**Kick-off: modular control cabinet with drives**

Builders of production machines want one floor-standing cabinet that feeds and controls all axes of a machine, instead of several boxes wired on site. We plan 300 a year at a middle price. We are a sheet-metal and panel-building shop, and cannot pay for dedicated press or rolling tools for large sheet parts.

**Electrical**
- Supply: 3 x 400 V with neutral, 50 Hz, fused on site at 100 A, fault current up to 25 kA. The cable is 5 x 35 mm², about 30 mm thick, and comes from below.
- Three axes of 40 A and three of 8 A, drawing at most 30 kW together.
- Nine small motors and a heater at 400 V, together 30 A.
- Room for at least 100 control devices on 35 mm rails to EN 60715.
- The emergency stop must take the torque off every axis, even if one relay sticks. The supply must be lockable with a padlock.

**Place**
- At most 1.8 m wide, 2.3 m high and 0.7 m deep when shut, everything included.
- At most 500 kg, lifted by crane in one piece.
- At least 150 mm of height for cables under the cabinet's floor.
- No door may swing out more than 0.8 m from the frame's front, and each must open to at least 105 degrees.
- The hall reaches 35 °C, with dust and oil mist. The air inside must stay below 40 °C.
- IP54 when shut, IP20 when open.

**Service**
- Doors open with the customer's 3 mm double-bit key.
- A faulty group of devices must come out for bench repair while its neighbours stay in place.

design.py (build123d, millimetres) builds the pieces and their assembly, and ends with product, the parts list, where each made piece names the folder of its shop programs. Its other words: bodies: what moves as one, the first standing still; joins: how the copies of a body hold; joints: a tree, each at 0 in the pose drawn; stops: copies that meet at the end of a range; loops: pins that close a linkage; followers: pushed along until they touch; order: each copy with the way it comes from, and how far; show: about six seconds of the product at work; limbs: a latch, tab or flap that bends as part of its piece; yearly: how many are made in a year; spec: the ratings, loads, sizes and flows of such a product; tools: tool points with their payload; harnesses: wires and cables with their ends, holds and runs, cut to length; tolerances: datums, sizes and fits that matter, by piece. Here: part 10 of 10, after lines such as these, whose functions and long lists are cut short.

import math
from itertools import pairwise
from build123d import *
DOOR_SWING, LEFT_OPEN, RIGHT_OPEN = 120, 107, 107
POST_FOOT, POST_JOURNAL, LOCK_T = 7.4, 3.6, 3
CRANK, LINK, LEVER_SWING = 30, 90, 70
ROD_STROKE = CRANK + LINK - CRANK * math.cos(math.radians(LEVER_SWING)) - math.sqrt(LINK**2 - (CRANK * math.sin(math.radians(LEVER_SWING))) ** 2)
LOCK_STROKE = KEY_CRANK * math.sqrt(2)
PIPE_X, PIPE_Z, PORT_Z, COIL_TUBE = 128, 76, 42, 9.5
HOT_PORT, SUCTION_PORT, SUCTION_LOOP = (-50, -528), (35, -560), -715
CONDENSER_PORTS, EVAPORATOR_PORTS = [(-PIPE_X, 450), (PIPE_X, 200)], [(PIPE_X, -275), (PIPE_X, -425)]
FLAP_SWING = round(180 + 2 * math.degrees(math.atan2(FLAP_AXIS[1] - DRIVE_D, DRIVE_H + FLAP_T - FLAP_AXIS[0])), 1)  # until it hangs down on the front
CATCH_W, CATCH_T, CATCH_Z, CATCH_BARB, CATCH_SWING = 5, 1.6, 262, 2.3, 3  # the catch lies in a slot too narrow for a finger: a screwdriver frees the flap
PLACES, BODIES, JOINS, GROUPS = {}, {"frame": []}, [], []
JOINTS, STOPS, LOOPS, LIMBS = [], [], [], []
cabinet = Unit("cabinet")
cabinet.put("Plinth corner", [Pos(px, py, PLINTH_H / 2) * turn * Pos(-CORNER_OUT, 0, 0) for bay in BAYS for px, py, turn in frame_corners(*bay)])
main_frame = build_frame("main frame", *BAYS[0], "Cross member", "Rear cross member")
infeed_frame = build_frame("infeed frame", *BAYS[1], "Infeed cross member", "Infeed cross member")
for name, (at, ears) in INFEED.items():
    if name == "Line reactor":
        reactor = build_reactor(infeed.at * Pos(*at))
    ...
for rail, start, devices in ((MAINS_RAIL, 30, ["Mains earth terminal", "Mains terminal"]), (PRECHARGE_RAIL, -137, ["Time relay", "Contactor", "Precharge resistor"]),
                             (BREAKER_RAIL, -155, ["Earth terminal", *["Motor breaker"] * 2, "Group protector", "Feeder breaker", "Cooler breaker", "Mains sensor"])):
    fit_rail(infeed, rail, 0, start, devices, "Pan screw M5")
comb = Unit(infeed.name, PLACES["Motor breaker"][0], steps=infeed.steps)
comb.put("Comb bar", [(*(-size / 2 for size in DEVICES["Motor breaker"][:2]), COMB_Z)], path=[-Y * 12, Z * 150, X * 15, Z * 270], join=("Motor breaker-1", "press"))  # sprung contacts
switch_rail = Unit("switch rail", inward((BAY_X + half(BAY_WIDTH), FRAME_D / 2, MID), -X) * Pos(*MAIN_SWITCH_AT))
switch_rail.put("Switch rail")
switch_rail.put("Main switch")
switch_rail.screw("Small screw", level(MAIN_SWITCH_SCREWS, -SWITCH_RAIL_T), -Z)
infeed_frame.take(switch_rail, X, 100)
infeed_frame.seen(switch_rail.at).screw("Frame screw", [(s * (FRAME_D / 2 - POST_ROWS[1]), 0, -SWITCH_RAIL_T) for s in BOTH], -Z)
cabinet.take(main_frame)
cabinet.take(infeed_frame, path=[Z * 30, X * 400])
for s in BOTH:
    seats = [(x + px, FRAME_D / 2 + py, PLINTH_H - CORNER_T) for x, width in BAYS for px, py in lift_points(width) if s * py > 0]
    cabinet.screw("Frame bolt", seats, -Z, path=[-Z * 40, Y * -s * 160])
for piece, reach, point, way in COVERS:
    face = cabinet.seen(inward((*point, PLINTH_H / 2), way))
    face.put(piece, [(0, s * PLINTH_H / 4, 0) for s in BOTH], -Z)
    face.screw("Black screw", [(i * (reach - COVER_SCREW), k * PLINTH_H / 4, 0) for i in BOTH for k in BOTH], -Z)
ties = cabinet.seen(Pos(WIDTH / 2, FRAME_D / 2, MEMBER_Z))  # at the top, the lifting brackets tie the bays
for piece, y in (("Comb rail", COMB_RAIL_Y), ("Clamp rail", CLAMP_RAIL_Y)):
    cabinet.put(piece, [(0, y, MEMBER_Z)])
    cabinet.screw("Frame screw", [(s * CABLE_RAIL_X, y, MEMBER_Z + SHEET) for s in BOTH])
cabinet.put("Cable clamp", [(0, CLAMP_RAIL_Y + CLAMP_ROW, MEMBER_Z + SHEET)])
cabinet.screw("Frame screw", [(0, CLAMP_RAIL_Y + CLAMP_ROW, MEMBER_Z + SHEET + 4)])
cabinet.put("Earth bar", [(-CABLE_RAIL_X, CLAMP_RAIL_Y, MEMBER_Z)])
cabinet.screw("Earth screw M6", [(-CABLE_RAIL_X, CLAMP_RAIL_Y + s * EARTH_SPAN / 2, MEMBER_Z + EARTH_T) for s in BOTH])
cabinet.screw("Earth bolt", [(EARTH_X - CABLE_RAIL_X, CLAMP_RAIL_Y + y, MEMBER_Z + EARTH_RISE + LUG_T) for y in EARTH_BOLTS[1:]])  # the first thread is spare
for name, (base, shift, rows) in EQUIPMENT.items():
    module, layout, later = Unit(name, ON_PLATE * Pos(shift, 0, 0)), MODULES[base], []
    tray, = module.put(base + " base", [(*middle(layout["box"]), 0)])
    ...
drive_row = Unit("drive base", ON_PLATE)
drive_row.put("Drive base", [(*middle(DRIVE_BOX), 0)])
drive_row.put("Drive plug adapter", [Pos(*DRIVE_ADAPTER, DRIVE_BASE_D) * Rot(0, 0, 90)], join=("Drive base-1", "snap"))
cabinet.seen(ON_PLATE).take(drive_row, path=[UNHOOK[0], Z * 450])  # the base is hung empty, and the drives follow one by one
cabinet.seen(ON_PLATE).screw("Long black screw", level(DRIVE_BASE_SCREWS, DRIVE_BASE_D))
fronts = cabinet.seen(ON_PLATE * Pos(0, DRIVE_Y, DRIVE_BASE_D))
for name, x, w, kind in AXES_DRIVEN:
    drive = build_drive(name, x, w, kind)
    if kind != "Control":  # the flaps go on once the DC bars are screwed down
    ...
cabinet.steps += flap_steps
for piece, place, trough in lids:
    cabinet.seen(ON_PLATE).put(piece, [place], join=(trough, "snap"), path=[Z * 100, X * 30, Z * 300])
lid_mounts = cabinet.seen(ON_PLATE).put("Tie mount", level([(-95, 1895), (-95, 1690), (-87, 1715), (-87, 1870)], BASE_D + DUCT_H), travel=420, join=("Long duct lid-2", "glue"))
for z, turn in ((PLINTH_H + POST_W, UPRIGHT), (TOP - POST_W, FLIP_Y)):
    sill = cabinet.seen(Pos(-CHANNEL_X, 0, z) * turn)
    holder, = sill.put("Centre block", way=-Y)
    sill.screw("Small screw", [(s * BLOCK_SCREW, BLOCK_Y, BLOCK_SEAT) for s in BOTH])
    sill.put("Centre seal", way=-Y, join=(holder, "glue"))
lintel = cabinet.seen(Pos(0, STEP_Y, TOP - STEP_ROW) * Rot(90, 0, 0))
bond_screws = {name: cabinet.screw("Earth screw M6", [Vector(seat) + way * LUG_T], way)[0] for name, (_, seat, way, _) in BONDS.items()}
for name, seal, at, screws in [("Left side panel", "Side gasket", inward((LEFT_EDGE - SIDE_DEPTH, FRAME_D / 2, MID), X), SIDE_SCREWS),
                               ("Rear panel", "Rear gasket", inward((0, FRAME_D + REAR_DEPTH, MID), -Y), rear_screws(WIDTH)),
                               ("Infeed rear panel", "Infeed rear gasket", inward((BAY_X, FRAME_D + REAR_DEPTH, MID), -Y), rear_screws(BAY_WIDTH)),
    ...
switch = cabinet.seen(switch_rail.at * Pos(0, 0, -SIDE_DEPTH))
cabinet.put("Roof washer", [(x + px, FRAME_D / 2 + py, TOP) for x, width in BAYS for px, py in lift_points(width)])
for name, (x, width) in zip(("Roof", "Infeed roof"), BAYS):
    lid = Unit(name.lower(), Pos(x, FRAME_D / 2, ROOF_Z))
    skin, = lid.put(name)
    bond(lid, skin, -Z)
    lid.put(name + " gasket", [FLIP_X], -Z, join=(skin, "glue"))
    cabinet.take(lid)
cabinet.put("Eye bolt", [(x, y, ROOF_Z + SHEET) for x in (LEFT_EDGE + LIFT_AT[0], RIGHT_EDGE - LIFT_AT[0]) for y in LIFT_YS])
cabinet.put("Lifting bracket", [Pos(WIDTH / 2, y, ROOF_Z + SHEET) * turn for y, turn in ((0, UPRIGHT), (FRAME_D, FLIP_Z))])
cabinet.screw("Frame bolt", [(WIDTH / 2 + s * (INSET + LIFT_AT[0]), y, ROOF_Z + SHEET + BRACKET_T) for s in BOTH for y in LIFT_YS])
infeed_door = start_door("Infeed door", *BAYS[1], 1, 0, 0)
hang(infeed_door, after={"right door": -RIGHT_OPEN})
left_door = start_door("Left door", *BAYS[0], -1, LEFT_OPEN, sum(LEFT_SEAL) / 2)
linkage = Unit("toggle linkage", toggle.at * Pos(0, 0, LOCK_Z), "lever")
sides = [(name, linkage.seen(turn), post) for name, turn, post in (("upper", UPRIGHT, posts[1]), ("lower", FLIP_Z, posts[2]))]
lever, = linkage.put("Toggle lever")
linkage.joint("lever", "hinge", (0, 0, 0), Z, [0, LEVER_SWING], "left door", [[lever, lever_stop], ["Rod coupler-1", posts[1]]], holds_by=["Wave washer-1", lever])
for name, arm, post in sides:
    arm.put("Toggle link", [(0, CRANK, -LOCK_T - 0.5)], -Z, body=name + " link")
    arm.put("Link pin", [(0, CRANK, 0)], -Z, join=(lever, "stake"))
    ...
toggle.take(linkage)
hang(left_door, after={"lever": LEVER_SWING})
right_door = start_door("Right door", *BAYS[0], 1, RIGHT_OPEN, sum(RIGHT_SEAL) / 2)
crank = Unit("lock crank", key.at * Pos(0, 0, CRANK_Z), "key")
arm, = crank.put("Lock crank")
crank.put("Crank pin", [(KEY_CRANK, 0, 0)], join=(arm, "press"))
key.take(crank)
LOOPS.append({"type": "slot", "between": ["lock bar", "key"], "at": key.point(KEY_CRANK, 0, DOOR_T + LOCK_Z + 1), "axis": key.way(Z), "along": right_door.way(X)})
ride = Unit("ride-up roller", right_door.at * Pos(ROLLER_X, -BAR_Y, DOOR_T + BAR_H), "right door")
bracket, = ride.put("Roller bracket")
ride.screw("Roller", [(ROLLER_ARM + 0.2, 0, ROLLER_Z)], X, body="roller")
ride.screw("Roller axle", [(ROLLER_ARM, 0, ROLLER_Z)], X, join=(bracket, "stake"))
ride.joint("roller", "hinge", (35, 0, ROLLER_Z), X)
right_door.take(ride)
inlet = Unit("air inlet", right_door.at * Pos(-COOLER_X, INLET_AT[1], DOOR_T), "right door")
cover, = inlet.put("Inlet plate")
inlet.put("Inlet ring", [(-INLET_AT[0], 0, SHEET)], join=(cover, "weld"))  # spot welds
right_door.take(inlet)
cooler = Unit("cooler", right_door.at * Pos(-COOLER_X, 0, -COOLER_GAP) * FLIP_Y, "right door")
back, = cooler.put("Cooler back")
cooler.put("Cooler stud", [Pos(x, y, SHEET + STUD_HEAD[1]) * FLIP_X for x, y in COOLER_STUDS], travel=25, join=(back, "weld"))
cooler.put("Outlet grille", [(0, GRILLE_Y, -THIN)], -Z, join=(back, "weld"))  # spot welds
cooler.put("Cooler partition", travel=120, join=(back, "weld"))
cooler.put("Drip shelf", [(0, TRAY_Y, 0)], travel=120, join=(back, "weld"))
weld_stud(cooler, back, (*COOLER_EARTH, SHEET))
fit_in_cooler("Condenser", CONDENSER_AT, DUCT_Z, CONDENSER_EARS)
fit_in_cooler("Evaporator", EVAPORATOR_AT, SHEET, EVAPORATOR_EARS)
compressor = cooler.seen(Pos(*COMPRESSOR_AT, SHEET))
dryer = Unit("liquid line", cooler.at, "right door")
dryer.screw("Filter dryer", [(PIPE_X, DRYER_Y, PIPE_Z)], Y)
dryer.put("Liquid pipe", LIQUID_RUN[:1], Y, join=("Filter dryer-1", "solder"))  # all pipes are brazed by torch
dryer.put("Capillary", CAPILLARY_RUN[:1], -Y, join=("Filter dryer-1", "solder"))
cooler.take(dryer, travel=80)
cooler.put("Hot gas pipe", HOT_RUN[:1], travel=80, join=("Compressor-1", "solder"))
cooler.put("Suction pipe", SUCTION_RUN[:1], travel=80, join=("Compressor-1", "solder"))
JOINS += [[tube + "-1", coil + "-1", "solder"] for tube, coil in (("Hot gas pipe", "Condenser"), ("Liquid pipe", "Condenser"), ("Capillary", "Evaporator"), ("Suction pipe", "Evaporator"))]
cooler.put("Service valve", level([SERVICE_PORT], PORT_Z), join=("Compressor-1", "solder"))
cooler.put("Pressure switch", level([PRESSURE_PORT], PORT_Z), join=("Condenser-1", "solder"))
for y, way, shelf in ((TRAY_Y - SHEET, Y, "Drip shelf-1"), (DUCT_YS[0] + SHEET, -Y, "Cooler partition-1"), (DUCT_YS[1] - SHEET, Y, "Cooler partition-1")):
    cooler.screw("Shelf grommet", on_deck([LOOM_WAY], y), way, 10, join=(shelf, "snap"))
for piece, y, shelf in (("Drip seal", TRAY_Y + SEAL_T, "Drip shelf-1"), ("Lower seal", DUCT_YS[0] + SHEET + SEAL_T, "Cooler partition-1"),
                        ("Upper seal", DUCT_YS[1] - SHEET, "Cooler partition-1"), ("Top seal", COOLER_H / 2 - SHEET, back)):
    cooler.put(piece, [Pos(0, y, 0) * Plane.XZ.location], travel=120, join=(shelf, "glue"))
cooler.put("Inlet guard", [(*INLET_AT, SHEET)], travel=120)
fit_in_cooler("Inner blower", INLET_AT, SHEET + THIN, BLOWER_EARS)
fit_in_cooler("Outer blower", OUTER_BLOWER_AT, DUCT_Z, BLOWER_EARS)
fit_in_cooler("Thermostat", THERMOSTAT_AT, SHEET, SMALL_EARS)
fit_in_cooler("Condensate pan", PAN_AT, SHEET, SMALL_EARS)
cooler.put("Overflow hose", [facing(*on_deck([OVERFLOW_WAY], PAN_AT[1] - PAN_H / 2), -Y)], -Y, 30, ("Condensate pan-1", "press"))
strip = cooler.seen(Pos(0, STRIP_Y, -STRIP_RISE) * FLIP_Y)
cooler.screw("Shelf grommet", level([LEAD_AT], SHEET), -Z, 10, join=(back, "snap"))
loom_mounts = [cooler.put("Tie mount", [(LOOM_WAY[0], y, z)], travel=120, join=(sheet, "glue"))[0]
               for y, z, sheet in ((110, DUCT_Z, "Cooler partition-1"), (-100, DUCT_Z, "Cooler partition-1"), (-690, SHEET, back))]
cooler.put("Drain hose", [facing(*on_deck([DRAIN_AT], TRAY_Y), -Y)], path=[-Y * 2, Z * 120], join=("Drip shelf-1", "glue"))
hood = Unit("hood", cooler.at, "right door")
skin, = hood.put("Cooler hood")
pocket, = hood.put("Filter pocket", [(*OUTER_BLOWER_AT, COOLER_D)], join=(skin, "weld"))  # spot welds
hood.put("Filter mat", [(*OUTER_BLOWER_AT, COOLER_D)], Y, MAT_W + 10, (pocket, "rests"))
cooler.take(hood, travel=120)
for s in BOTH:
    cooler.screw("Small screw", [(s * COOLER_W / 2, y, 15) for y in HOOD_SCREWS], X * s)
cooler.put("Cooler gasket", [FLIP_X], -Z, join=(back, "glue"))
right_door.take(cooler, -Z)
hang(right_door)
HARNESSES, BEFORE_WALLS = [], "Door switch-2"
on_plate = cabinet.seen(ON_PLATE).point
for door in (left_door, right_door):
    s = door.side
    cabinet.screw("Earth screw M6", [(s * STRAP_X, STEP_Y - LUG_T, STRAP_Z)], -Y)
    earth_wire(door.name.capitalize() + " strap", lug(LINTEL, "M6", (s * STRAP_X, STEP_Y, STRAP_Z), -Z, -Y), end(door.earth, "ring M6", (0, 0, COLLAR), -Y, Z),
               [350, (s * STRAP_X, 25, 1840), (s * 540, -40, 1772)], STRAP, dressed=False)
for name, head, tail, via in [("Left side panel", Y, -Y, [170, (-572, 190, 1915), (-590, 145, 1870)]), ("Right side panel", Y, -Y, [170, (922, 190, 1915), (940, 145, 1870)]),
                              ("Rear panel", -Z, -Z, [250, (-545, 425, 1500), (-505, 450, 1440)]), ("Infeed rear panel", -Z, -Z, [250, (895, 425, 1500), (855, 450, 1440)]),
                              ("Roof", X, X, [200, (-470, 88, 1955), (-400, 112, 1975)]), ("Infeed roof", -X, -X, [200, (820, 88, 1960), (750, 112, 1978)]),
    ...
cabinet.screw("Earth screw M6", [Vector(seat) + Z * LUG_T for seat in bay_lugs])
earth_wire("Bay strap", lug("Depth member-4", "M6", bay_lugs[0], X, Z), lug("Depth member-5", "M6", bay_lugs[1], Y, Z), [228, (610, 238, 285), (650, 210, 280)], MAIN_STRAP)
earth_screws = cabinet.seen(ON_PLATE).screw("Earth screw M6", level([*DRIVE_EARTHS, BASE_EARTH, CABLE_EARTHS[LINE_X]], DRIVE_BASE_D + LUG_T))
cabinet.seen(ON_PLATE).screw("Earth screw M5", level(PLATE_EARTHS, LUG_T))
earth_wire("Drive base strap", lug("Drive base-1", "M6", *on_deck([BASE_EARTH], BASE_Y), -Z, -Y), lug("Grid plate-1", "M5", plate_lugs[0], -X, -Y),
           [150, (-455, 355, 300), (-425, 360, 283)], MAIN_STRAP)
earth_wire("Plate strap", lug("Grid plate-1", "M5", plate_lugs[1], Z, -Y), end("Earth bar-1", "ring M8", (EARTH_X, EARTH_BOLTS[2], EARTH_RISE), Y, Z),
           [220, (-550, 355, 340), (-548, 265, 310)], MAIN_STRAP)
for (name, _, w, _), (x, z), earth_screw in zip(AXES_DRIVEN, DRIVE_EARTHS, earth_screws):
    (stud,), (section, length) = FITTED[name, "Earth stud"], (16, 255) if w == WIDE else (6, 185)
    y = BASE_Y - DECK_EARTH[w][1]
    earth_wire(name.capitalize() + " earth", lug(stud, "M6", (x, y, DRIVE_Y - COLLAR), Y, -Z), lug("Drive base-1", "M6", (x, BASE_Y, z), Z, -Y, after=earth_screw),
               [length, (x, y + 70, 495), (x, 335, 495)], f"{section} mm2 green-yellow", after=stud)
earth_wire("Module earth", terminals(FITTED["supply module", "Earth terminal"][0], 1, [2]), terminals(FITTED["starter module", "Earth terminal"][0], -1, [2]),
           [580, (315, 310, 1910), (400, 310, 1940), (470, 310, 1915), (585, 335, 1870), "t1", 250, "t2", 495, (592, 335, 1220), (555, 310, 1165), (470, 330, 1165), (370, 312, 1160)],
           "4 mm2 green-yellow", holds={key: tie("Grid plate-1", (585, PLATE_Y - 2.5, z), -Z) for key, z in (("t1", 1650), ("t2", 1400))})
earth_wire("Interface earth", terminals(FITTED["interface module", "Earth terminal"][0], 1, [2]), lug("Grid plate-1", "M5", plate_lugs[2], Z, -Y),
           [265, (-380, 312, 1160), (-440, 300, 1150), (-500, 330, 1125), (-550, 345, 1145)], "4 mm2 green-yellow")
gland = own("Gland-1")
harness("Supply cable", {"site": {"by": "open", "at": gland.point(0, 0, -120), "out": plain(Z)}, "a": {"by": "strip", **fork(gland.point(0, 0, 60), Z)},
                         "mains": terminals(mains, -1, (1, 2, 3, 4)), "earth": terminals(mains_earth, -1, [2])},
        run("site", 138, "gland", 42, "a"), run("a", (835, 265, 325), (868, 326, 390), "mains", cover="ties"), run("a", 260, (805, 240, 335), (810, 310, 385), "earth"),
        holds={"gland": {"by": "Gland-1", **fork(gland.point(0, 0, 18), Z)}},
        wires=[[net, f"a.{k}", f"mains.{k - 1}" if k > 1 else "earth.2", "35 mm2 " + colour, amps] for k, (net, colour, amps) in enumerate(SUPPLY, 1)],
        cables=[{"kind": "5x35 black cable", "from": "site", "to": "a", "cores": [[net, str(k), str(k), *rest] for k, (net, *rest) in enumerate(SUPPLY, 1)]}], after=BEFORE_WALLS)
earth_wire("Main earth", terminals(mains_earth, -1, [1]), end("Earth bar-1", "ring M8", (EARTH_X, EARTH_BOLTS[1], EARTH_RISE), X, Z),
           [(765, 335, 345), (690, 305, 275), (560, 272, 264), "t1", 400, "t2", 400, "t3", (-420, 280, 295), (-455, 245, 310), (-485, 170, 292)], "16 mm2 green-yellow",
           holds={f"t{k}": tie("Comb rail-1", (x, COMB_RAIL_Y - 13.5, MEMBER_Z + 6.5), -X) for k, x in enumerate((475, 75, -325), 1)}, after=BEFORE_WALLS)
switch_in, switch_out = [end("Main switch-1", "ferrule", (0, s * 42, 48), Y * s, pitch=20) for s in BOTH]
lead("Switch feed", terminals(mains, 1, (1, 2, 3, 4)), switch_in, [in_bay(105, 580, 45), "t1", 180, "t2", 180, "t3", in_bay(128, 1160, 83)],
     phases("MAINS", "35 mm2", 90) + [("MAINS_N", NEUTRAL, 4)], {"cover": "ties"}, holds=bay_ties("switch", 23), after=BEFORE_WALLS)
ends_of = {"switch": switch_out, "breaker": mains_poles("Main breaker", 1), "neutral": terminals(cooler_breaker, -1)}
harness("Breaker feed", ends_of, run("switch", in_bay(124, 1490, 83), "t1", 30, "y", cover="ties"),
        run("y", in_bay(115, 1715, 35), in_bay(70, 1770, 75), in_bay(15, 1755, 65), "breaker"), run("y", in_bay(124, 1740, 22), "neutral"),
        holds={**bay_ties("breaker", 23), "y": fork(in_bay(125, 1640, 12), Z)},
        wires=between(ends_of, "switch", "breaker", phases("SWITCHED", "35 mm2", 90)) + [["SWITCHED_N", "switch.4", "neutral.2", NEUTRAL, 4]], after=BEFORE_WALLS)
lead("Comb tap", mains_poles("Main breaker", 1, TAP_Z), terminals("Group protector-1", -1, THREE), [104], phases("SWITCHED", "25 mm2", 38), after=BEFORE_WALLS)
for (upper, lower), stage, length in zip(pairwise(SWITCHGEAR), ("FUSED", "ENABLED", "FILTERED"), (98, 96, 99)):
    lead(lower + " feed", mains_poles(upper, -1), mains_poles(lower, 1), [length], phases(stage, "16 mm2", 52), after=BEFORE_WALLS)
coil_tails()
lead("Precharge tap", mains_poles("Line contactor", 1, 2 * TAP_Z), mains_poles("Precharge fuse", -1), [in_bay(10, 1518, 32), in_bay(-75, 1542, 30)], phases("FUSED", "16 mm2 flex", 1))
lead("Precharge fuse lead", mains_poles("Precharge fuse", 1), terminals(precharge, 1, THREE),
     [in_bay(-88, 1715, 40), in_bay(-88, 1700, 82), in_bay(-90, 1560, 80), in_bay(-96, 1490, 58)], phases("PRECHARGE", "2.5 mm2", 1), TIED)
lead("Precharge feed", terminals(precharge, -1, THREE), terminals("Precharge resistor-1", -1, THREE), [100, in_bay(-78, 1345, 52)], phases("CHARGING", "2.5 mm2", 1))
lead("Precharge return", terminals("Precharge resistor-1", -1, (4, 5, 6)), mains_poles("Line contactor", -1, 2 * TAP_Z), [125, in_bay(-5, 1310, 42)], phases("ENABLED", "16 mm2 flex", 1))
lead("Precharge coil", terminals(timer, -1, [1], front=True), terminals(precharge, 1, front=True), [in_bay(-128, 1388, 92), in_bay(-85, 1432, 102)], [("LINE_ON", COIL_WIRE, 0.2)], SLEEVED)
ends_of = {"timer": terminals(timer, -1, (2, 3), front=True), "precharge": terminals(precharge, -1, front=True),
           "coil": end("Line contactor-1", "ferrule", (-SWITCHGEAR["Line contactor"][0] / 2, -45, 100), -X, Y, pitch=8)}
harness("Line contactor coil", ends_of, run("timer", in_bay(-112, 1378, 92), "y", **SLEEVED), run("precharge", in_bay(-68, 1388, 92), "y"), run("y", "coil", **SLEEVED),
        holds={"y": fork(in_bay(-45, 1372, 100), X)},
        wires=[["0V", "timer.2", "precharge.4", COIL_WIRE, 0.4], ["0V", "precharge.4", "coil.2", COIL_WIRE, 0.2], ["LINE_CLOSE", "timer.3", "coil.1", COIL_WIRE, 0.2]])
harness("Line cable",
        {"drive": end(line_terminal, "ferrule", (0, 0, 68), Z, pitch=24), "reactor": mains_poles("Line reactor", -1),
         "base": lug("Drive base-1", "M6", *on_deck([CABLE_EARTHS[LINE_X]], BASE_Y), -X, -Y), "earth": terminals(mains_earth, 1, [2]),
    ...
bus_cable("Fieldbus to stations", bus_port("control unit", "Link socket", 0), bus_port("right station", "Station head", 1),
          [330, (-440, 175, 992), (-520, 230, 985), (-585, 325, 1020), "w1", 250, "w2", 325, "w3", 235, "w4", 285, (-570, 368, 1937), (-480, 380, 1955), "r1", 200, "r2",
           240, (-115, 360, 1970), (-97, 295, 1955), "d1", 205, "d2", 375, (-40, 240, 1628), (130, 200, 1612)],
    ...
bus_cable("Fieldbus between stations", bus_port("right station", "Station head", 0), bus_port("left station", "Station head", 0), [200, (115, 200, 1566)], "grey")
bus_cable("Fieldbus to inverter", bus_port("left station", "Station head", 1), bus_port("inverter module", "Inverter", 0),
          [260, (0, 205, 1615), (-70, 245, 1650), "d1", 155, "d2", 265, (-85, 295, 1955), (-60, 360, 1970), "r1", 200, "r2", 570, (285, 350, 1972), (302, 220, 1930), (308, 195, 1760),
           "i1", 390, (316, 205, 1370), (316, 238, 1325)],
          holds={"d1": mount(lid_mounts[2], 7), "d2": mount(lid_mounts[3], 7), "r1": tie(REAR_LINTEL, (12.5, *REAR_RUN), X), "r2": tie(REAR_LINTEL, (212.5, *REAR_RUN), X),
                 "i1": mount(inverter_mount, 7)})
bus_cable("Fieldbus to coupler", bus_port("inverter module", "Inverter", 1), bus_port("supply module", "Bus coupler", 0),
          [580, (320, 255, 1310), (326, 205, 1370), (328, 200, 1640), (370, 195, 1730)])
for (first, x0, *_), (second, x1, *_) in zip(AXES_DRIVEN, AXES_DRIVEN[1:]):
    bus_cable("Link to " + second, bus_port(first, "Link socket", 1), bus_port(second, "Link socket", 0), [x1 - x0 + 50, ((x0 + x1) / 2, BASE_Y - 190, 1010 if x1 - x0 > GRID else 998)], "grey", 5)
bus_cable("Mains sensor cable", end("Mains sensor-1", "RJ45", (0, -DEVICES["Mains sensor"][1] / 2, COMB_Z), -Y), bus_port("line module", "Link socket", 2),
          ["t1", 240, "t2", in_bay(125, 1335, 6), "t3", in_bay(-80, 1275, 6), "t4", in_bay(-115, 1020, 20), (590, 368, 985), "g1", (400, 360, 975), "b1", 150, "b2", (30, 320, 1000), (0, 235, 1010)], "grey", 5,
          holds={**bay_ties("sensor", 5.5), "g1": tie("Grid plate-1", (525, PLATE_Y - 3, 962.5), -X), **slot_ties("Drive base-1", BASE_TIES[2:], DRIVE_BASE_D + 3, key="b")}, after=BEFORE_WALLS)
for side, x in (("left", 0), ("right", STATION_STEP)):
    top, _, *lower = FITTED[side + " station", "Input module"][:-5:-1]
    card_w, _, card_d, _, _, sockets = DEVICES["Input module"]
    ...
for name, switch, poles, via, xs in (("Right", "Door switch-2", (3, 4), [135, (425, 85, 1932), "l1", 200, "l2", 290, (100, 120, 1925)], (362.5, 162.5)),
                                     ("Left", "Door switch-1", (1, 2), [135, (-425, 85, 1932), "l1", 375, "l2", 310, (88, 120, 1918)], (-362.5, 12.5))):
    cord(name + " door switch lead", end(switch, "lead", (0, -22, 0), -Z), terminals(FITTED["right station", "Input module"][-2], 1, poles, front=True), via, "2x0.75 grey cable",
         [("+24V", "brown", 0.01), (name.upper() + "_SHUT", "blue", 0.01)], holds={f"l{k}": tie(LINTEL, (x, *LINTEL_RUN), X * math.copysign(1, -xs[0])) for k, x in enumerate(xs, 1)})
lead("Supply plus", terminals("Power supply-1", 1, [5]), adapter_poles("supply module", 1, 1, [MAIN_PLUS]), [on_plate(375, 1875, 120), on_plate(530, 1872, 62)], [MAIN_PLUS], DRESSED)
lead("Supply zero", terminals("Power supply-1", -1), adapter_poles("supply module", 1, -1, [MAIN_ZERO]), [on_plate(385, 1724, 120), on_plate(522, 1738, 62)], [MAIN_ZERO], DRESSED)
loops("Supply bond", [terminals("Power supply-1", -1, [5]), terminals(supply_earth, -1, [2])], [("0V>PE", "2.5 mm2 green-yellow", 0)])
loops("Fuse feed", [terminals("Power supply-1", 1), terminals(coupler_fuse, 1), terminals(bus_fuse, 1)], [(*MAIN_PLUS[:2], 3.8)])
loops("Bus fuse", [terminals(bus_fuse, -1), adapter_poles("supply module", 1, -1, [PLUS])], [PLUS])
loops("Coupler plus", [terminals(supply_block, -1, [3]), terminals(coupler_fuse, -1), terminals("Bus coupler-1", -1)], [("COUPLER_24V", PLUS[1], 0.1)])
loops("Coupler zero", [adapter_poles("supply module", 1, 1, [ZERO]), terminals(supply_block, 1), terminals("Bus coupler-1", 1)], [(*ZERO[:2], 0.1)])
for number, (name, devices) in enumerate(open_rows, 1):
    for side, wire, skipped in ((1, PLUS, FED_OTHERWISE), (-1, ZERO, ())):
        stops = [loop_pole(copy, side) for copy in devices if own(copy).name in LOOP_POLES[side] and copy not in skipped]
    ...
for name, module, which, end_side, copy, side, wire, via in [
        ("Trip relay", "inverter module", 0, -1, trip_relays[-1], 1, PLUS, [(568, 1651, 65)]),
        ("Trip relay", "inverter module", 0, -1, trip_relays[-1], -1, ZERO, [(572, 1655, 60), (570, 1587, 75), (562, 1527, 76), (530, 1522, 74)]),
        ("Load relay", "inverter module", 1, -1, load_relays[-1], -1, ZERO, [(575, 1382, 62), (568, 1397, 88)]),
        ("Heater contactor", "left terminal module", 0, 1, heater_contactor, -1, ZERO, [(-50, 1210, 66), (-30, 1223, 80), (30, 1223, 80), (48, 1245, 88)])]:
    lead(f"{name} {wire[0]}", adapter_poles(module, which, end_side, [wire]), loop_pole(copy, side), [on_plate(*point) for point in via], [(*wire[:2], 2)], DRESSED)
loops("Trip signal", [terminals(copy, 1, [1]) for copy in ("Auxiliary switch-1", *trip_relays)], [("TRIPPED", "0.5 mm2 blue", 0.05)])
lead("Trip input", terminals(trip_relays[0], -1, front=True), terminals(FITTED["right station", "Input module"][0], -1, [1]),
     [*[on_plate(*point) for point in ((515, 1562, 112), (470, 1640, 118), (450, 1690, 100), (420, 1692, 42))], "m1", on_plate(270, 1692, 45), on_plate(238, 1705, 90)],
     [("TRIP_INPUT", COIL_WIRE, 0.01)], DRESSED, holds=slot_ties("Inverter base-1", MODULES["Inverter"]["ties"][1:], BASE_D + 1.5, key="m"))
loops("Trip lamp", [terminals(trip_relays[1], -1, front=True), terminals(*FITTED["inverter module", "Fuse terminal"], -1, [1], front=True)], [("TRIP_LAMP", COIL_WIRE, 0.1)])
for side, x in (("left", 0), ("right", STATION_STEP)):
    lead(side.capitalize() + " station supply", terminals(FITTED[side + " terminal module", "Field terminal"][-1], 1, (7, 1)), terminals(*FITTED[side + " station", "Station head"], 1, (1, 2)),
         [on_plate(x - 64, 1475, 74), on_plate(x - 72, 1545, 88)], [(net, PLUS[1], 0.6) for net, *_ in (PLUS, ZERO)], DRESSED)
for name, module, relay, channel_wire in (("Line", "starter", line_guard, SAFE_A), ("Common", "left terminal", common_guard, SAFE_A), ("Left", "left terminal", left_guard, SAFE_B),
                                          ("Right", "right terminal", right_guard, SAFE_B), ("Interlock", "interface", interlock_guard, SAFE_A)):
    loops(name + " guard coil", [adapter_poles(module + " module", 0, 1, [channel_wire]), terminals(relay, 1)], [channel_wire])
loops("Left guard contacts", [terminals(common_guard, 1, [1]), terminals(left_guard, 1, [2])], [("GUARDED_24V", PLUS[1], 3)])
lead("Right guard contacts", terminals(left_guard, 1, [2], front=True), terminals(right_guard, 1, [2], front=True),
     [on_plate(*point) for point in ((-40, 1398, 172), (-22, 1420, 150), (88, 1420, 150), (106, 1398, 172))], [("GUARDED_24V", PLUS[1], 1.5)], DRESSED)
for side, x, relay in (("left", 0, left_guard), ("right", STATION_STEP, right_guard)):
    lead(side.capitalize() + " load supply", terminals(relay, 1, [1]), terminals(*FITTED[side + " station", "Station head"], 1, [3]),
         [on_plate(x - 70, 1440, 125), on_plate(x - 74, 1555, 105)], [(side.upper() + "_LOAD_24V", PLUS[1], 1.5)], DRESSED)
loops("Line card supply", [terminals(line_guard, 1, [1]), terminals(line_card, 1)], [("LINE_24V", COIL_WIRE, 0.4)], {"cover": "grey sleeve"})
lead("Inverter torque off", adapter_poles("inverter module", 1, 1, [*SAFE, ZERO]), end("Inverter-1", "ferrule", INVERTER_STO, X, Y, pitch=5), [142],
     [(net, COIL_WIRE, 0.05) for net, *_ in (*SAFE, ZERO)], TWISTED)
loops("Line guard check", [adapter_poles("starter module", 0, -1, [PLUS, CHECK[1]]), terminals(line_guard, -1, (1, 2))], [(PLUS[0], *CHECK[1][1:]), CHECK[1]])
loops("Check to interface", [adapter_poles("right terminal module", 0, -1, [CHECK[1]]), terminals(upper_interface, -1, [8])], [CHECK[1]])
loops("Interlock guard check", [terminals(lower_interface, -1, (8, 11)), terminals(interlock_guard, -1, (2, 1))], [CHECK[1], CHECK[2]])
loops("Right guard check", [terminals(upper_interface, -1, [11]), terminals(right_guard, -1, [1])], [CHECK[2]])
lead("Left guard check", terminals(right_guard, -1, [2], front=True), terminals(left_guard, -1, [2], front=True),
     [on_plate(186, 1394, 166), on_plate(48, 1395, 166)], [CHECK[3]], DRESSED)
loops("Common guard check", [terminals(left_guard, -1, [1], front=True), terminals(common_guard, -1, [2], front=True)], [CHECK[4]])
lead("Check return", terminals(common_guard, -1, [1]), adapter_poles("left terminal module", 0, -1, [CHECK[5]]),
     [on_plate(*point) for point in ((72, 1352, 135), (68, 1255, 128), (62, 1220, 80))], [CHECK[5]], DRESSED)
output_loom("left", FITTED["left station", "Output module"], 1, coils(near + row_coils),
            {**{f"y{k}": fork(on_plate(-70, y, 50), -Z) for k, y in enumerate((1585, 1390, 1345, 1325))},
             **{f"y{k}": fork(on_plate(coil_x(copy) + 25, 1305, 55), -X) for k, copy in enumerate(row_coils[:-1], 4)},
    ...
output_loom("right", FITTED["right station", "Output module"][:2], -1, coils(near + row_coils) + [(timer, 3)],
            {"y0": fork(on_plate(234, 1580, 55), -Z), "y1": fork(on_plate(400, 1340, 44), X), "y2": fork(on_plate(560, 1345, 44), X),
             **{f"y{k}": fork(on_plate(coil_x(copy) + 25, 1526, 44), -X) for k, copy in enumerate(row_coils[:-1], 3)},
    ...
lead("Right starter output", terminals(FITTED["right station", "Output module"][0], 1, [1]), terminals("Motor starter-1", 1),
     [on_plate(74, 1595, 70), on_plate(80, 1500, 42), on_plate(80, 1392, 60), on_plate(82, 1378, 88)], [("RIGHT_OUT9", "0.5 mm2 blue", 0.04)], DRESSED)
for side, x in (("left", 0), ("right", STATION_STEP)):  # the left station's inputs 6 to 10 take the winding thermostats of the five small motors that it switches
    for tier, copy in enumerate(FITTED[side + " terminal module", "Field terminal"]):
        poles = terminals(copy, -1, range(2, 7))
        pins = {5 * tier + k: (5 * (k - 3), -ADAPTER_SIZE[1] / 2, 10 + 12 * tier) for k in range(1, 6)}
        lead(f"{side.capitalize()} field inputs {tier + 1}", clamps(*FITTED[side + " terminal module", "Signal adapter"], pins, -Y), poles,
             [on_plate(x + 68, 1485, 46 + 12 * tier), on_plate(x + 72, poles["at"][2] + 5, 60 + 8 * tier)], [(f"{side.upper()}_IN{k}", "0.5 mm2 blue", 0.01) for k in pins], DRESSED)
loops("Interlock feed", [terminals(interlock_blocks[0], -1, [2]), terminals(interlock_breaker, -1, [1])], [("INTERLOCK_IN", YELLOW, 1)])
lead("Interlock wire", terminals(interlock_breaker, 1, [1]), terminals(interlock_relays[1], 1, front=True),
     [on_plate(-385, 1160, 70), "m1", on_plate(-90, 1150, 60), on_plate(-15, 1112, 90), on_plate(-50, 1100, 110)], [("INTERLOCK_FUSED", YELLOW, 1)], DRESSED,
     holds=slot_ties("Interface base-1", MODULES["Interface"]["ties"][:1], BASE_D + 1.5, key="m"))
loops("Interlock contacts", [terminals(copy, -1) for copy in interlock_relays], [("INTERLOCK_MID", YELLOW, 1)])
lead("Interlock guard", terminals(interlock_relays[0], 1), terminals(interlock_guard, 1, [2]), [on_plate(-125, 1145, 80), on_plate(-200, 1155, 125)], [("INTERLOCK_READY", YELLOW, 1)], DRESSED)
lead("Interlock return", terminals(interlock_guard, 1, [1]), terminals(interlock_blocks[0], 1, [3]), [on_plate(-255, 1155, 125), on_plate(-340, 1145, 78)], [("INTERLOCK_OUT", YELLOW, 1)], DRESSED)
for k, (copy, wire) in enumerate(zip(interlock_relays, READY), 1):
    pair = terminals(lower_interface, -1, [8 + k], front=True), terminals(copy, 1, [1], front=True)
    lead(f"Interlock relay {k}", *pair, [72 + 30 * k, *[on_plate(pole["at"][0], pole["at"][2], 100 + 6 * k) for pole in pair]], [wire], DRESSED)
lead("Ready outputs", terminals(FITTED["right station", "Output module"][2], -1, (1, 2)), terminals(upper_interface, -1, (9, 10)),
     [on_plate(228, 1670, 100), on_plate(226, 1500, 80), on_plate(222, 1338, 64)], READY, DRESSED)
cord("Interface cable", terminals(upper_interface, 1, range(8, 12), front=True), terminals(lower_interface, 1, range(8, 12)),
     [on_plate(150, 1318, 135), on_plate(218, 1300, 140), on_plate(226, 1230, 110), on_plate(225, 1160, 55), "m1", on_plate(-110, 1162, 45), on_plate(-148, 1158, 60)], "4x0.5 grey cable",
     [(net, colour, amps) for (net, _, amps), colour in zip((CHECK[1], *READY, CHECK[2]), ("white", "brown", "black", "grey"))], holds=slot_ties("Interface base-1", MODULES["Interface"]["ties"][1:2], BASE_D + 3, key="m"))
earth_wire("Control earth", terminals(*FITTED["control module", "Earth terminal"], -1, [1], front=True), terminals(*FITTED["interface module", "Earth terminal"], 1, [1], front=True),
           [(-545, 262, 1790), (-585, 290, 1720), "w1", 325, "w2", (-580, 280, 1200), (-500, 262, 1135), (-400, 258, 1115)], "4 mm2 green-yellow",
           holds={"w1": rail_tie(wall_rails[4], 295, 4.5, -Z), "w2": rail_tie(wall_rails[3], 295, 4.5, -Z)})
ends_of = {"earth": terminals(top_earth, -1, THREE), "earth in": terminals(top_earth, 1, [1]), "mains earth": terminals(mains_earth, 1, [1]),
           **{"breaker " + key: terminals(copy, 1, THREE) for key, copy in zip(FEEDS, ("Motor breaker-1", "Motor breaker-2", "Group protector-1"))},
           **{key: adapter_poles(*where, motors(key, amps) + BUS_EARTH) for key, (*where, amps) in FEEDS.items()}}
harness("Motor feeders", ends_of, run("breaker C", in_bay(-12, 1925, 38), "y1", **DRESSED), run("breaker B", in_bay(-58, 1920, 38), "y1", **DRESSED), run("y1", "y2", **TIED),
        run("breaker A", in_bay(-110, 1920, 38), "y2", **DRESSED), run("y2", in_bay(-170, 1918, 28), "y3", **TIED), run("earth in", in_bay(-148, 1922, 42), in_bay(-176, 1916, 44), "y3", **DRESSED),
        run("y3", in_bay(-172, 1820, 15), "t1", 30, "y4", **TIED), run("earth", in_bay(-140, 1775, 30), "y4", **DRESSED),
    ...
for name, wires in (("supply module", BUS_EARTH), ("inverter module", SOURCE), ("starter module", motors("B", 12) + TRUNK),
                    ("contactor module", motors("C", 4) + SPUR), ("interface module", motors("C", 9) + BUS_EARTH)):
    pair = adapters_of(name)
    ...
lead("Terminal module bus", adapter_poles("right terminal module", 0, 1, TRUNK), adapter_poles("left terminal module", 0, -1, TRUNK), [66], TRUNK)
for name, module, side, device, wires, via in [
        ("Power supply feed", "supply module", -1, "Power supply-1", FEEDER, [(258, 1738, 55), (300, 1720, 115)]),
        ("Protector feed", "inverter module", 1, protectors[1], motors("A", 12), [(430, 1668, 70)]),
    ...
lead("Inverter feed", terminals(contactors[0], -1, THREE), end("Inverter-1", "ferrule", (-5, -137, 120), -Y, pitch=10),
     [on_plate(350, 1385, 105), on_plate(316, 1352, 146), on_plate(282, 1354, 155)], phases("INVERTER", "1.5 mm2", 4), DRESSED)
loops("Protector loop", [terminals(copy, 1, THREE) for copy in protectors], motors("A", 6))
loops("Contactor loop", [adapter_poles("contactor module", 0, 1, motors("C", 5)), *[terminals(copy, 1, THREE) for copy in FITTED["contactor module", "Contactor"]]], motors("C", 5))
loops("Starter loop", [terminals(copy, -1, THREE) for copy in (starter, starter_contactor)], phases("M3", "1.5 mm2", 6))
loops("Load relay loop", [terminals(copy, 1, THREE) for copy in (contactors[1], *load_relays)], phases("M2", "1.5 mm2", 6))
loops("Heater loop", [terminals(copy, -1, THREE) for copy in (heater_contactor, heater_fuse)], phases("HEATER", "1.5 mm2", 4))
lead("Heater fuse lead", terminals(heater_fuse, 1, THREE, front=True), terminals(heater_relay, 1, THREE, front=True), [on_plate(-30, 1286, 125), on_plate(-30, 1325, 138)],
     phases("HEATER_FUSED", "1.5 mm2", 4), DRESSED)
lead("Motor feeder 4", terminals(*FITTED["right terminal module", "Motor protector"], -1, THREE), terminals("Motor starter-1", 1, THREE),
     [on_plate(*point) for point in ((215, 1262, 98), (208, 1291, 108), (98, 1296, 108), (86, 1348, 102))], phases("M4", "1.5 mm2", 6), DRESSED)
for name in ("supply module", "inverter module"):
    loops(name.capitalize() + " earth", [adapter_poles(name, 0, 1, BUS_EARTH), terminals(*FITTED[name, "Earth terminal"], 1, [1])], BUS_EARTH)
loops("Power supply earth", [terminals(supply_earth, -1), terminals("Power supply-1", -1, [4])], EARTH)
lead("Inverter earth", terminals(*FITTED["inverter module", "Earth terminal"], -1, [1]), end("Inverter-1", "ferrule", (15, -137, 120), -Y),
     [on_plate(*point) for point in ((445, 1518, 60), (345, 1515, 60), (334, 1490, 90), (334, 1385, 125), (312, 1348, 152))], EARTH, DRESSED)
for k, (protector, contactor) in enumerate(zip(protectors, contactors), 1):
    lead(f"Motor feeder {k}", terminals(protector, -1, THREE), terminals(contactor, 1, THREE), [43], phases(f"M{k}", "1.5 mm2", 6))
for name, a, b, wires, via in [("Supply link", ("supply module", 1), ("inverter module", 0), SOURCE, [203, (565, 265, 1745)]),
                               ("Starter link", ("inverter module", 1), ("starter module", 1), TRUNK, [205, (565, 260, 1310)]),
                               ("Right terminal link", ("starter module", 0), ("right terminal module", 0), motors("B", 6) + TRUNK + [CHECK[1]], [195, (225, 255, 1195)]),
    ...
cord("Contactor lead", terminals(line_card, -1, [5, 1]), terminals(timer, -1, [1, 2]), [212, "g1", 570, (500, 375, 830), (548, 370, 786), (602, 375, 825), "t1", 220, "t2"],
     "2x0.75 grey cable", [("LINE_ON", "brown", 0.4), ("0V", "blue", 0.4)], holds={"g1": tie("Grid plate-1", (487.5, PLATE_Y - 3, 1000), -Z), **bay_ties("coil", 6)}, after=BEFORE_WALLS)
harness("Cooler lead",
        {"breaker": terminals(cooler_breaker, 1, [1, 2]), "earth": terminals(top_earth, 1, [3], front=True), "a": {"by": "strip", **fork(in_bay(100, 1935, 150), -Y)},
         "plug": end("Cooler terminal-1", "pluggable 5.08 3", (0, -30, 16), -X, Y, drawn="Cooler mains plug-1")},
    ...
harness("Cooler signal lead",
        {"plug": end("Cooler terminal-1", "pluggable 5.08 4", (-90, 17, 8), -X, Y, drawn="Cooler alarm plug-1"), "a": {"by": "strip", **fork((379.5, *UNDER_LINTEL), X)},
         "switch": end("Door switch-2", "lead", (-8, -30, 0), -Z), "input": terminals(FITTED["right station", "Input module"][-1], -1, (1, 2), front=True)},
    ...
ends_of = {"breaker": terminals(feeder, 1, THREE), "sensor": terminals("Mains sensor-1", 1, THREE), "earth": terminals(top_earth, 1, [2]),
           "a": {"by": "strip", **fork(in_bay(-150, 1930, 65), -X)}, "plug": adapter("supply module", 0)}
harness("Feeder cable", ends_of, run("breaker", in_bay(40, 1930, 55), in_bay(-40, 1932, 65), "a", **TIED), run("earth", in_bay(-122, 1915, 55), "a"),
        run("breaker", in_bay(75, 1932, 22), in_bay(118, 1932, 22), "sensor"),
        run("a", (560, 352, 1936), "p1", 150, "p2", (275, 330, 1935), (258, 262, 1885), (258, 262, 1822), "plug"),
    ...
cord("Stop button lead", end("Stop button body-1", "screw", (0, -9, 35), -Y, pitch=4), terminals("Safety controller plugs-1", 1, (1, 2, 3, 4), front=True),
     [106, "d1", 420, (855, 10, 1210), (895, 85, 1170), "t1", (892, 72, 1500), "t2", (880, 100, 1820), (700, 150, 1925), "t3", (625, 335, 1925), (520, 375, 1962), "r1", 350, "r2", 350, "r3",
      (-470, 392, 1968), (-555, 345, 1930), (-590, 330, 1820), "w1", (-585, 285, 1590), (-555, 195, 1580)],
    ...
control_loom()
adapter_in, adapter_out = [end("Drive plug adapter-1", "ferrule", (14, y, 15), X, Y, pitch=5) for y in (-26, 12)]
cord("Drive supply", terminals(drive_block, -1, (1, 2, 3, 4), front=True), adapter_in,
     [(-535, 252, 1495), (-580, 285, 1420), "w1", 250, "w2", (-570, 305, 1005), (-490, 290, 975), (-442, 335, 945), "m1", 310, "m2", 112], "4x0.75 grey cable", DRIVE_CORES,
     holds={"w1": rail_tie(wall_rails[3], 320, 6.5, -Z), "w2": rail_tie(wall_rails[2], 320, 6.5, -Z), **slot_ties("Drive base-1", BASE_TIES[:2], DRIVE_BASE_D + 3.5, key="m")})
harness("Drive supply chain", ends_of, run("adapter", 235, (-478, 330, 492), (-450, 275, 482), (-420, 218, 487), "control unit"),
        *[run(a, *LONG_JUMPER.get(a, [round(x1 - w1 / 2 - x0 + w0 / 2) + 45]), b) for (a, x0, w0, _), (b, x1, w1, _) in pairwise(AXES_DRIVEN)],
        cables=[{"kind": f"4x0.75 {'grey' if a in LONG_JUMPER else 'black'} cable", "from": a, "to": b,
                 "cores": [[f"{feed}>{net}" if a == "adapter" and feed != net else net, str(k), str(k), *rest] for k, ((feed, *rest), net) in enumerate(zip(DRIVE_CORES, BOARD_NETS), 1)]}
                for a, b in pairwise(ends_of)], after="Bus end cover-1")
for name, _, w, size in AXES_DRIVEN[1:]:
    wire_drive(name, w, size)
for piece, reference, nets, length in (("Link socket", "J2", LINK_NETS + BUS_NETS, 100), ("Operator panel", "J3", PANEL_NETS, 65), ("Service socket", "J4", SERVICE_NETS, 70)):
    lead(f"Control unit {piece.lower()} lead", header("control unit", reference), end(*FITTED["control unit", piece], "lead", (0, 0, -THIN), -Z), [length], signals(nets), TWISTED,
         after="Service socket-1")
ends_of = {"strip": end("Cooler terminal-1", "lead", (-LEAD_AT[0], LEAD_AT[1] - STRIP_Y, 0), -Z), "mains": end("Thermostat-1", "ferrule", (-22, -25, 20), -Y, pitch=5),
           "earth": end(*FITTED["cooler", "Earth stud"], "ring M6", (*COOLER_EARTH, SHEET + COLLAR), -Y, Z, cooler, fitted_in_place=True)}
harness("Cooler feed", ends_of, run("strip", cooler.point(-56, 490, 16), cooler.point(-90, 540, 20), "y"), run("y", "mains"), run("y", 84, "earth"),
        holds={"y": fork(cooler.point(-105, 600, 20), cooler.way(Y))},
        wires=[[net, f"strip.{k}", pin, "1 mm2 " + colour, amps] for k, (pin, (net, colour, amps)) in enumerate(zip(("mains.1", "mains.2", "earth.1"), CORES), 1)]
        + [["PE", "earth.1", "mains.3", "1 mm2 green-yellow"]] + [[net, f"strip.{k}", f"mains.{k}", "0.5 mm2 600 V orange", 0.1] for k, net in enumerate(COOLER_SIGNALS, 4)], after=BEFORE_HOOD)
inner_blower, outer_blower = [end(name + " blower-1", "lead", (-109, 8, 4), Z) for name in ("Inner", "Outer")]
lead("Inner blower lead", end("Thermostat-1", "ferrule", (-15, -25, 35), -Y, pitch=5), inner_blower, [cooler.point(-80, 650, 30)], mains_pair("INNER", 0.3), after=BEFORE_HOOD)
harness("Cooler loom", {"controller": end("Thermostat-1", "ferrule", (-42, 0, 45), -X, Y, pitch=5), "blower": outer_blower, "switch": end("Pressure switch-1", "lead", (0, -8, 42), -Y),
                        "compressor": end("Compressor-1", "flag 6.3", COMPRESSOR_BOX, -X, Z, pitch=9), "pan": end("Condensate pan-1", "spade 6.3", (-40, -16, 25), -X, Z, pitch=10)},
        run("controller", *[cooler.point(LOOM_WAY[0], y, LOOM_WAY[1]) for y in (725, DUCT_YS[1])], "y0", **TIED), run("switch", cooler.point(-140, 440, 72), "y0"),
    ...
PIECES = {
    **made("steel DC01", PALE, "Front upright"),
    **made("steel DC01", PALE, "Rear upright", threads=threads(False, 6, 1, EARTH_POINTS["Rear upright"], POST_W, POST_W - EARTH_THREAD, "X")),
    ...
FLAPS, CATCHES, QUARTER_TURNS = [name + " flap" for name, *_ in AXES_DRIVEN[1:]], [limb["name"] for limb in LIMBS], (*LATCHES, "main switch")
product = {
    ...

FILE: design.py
    "bodies": BODIES,
    "joins": JOINS,
    "joints": sorted(JOINTS, key=lambda joint: joint["on"] != "frame"),
    "stops": STOPS,
    "loops": LOOPS,
    "limbs": LIMBS,
    "followers": [{"joint": side + " door switch", "between": [f"Door switch plunger-{k}", f"Short door bar-{2 * k}"], "toward": -1} for k, side in ((1, "left"), (2, "right"))],
    # Supplies and loads
    #   3 x 400 V and N, 90 A, fused on site at 100 A: gland, mains terminals, main switch, then the main breaker and the comb bar
    #   3 x 400 V, 63 A: main breaker, line contactor (bridged by 10 A fuses, a small contactor and the precharge resistors), filter, reactor, line cable, line module (36 kW, 52 A)
    #   600 V DC, 60 A: line module, DC bars, drives 1 to 6; the machine's motor cables end at the terminals under them, its encoder cables at the sockets on top
    #   3 x 400 V, two C16: feeder A (inverter and M2, 12 A) and B (M3 and M4, 12 A), each outlet with a 6.3 A protector and a contactor
    #   3 x 400 V, motor protector at 9 A: feeder C (five motors of 0.37 kW with winding thermostats, 5 A; heater behind 6.3 A fuses, 4 A)
    #   3 x 400 V, C10: feeder cable to the power supply, and the mains sensor
    #   230 V, C6, 4 A: cooler lead, compressor with high-pressure cut-out, two blowers, condensate pan
    #   24 V DC, 15 A: power supply (20 A, limited to 17); 11.2 A to the electronic fuses (6 A for the drives, 4 A for the rest), 3.7 A through a 6.3 A fuse to stations and coils
    #   The stop button goes to the safety controller. Its two channels feed the gate drivers of every drive, and through two watched relays the lines SAFE_A and SAFE_B.
    #   These hold the inverter's two torque-off inputs and the modules' watched safety relays, which cut the stations' outputs (every 400 V contactor and load relay),
    #   the line contactor and the interlock to the neighbouring machine. Door switches, protector trip and cooler alarm go to I/O inputs; the right door also stops the cooler.
    #   Earth: supply cable, earth bar, plate, drives, frames, doors and walls; module links, earth terminals, power supply and inverter; cooler lead, case and compressor
    "harnesses": HARNESSES,
    "order": GROUPS + cabinet.steps,
    "show": [{"move": dict.fromkeys(CATCHES, CATCH_SWING), "seconds": 0.1},
             {"move": {"lever": LEVER_SWING, **dict.fromkeys(FLAPS, FLAP_SWING)}, "seconds": 0.7},
             {"move": dict.fromkeys(FLAPS, 0), "seconds": 0.5},
             {"move": dict.fromkeys(CATCHES, 0), "seconds": 0.1},
             {"move": {"left door": -LEFT_OPEN}, "seconds": 0.9},
             {"move": {"lever": 0}, "seconds": 0.3},
             {"move": {"right door": -RIGHT_OPEN}, "seconds": 0.9},
             {"move": {"key": 90, "infeed door": 100}, "seconds": 0.7},
             {"move": {"infeed door": 0}, "seconds": 0.6},
             {"move": dict.fromkeys(QUARTER_TURNS, 90), "seconds": 0.4},
             {"move": {"stop button": 4}, "seconds": 0.2},
             {"move": dict.fromkeys((*QUARTER_TURNS, "key", "stop button"), 0), "seconds": 0.3},
             {"move": {"right door": 0}, "seconds": 0.7},
             {"move": {"lever": LEVER_SWING}, "seconds": 0.2},
             {"move": {"left door": 0}, "seconds": 0.7}],
    "tolerances": {"Guide post": {"general": "ISO 2768-fH", "datums": [[6, 0, POST_FOOT]], "features": [{"at": [3.5, 0, POST_FOOT + POST_JOURNAL], "place": 0.05}]}},
    "spec": {"grams": 450000,
             "volts": 400, "amps": 90, "hz": 50, "ka": 25, "watts": 56000, "watts_lost": 1400, "bil_kv": 6, "cooling": "AF", "ip": "IP54",
             "mates": [["Rail 700-1", "DIN rail"], ["Circuit breaker-1", "DIN foot"], ["Gland plate-1", "gland hole M50"], ["Infeed door-1", "22 mm hole"],
                       ["IGBT module-1", "module 34"], ["Wide heat sink-1", "sink 34"]],
             "flows": [{"of": "refrigerant R513A", "bar": bar, "bore": bore, "in": cooler.point(*inlet, PORT_Z + 3), "out": cooler.point(*outlet, PORT_Z + 3)}
                       for bar, bore, inlet, outlet in ((28, 6, HOT_PORT, CONDENSER_PORTS[0]), (28, 1.2, CONDENSER_PORTS[1], EVAPORATOR_PORTS[0]), (16, 7, EVAPORATOR_PORTS[1], SUCTION_PORT))],
             "work": [{"drive": "key", "by": "hand", "out": "lock bar", "travel": round(LOCK_STROKE, 1), "newtons": 100},
                      {"drive": "lever", "by": "hand", "out": "upper rod", "travel": round(ROD_STROKE, 1), "newtons": 100}],
             "swap": {"pull": [0, -1, 0], "grip": "Supply base-1", "release": "screw", "live": False, "tools": True}},
}
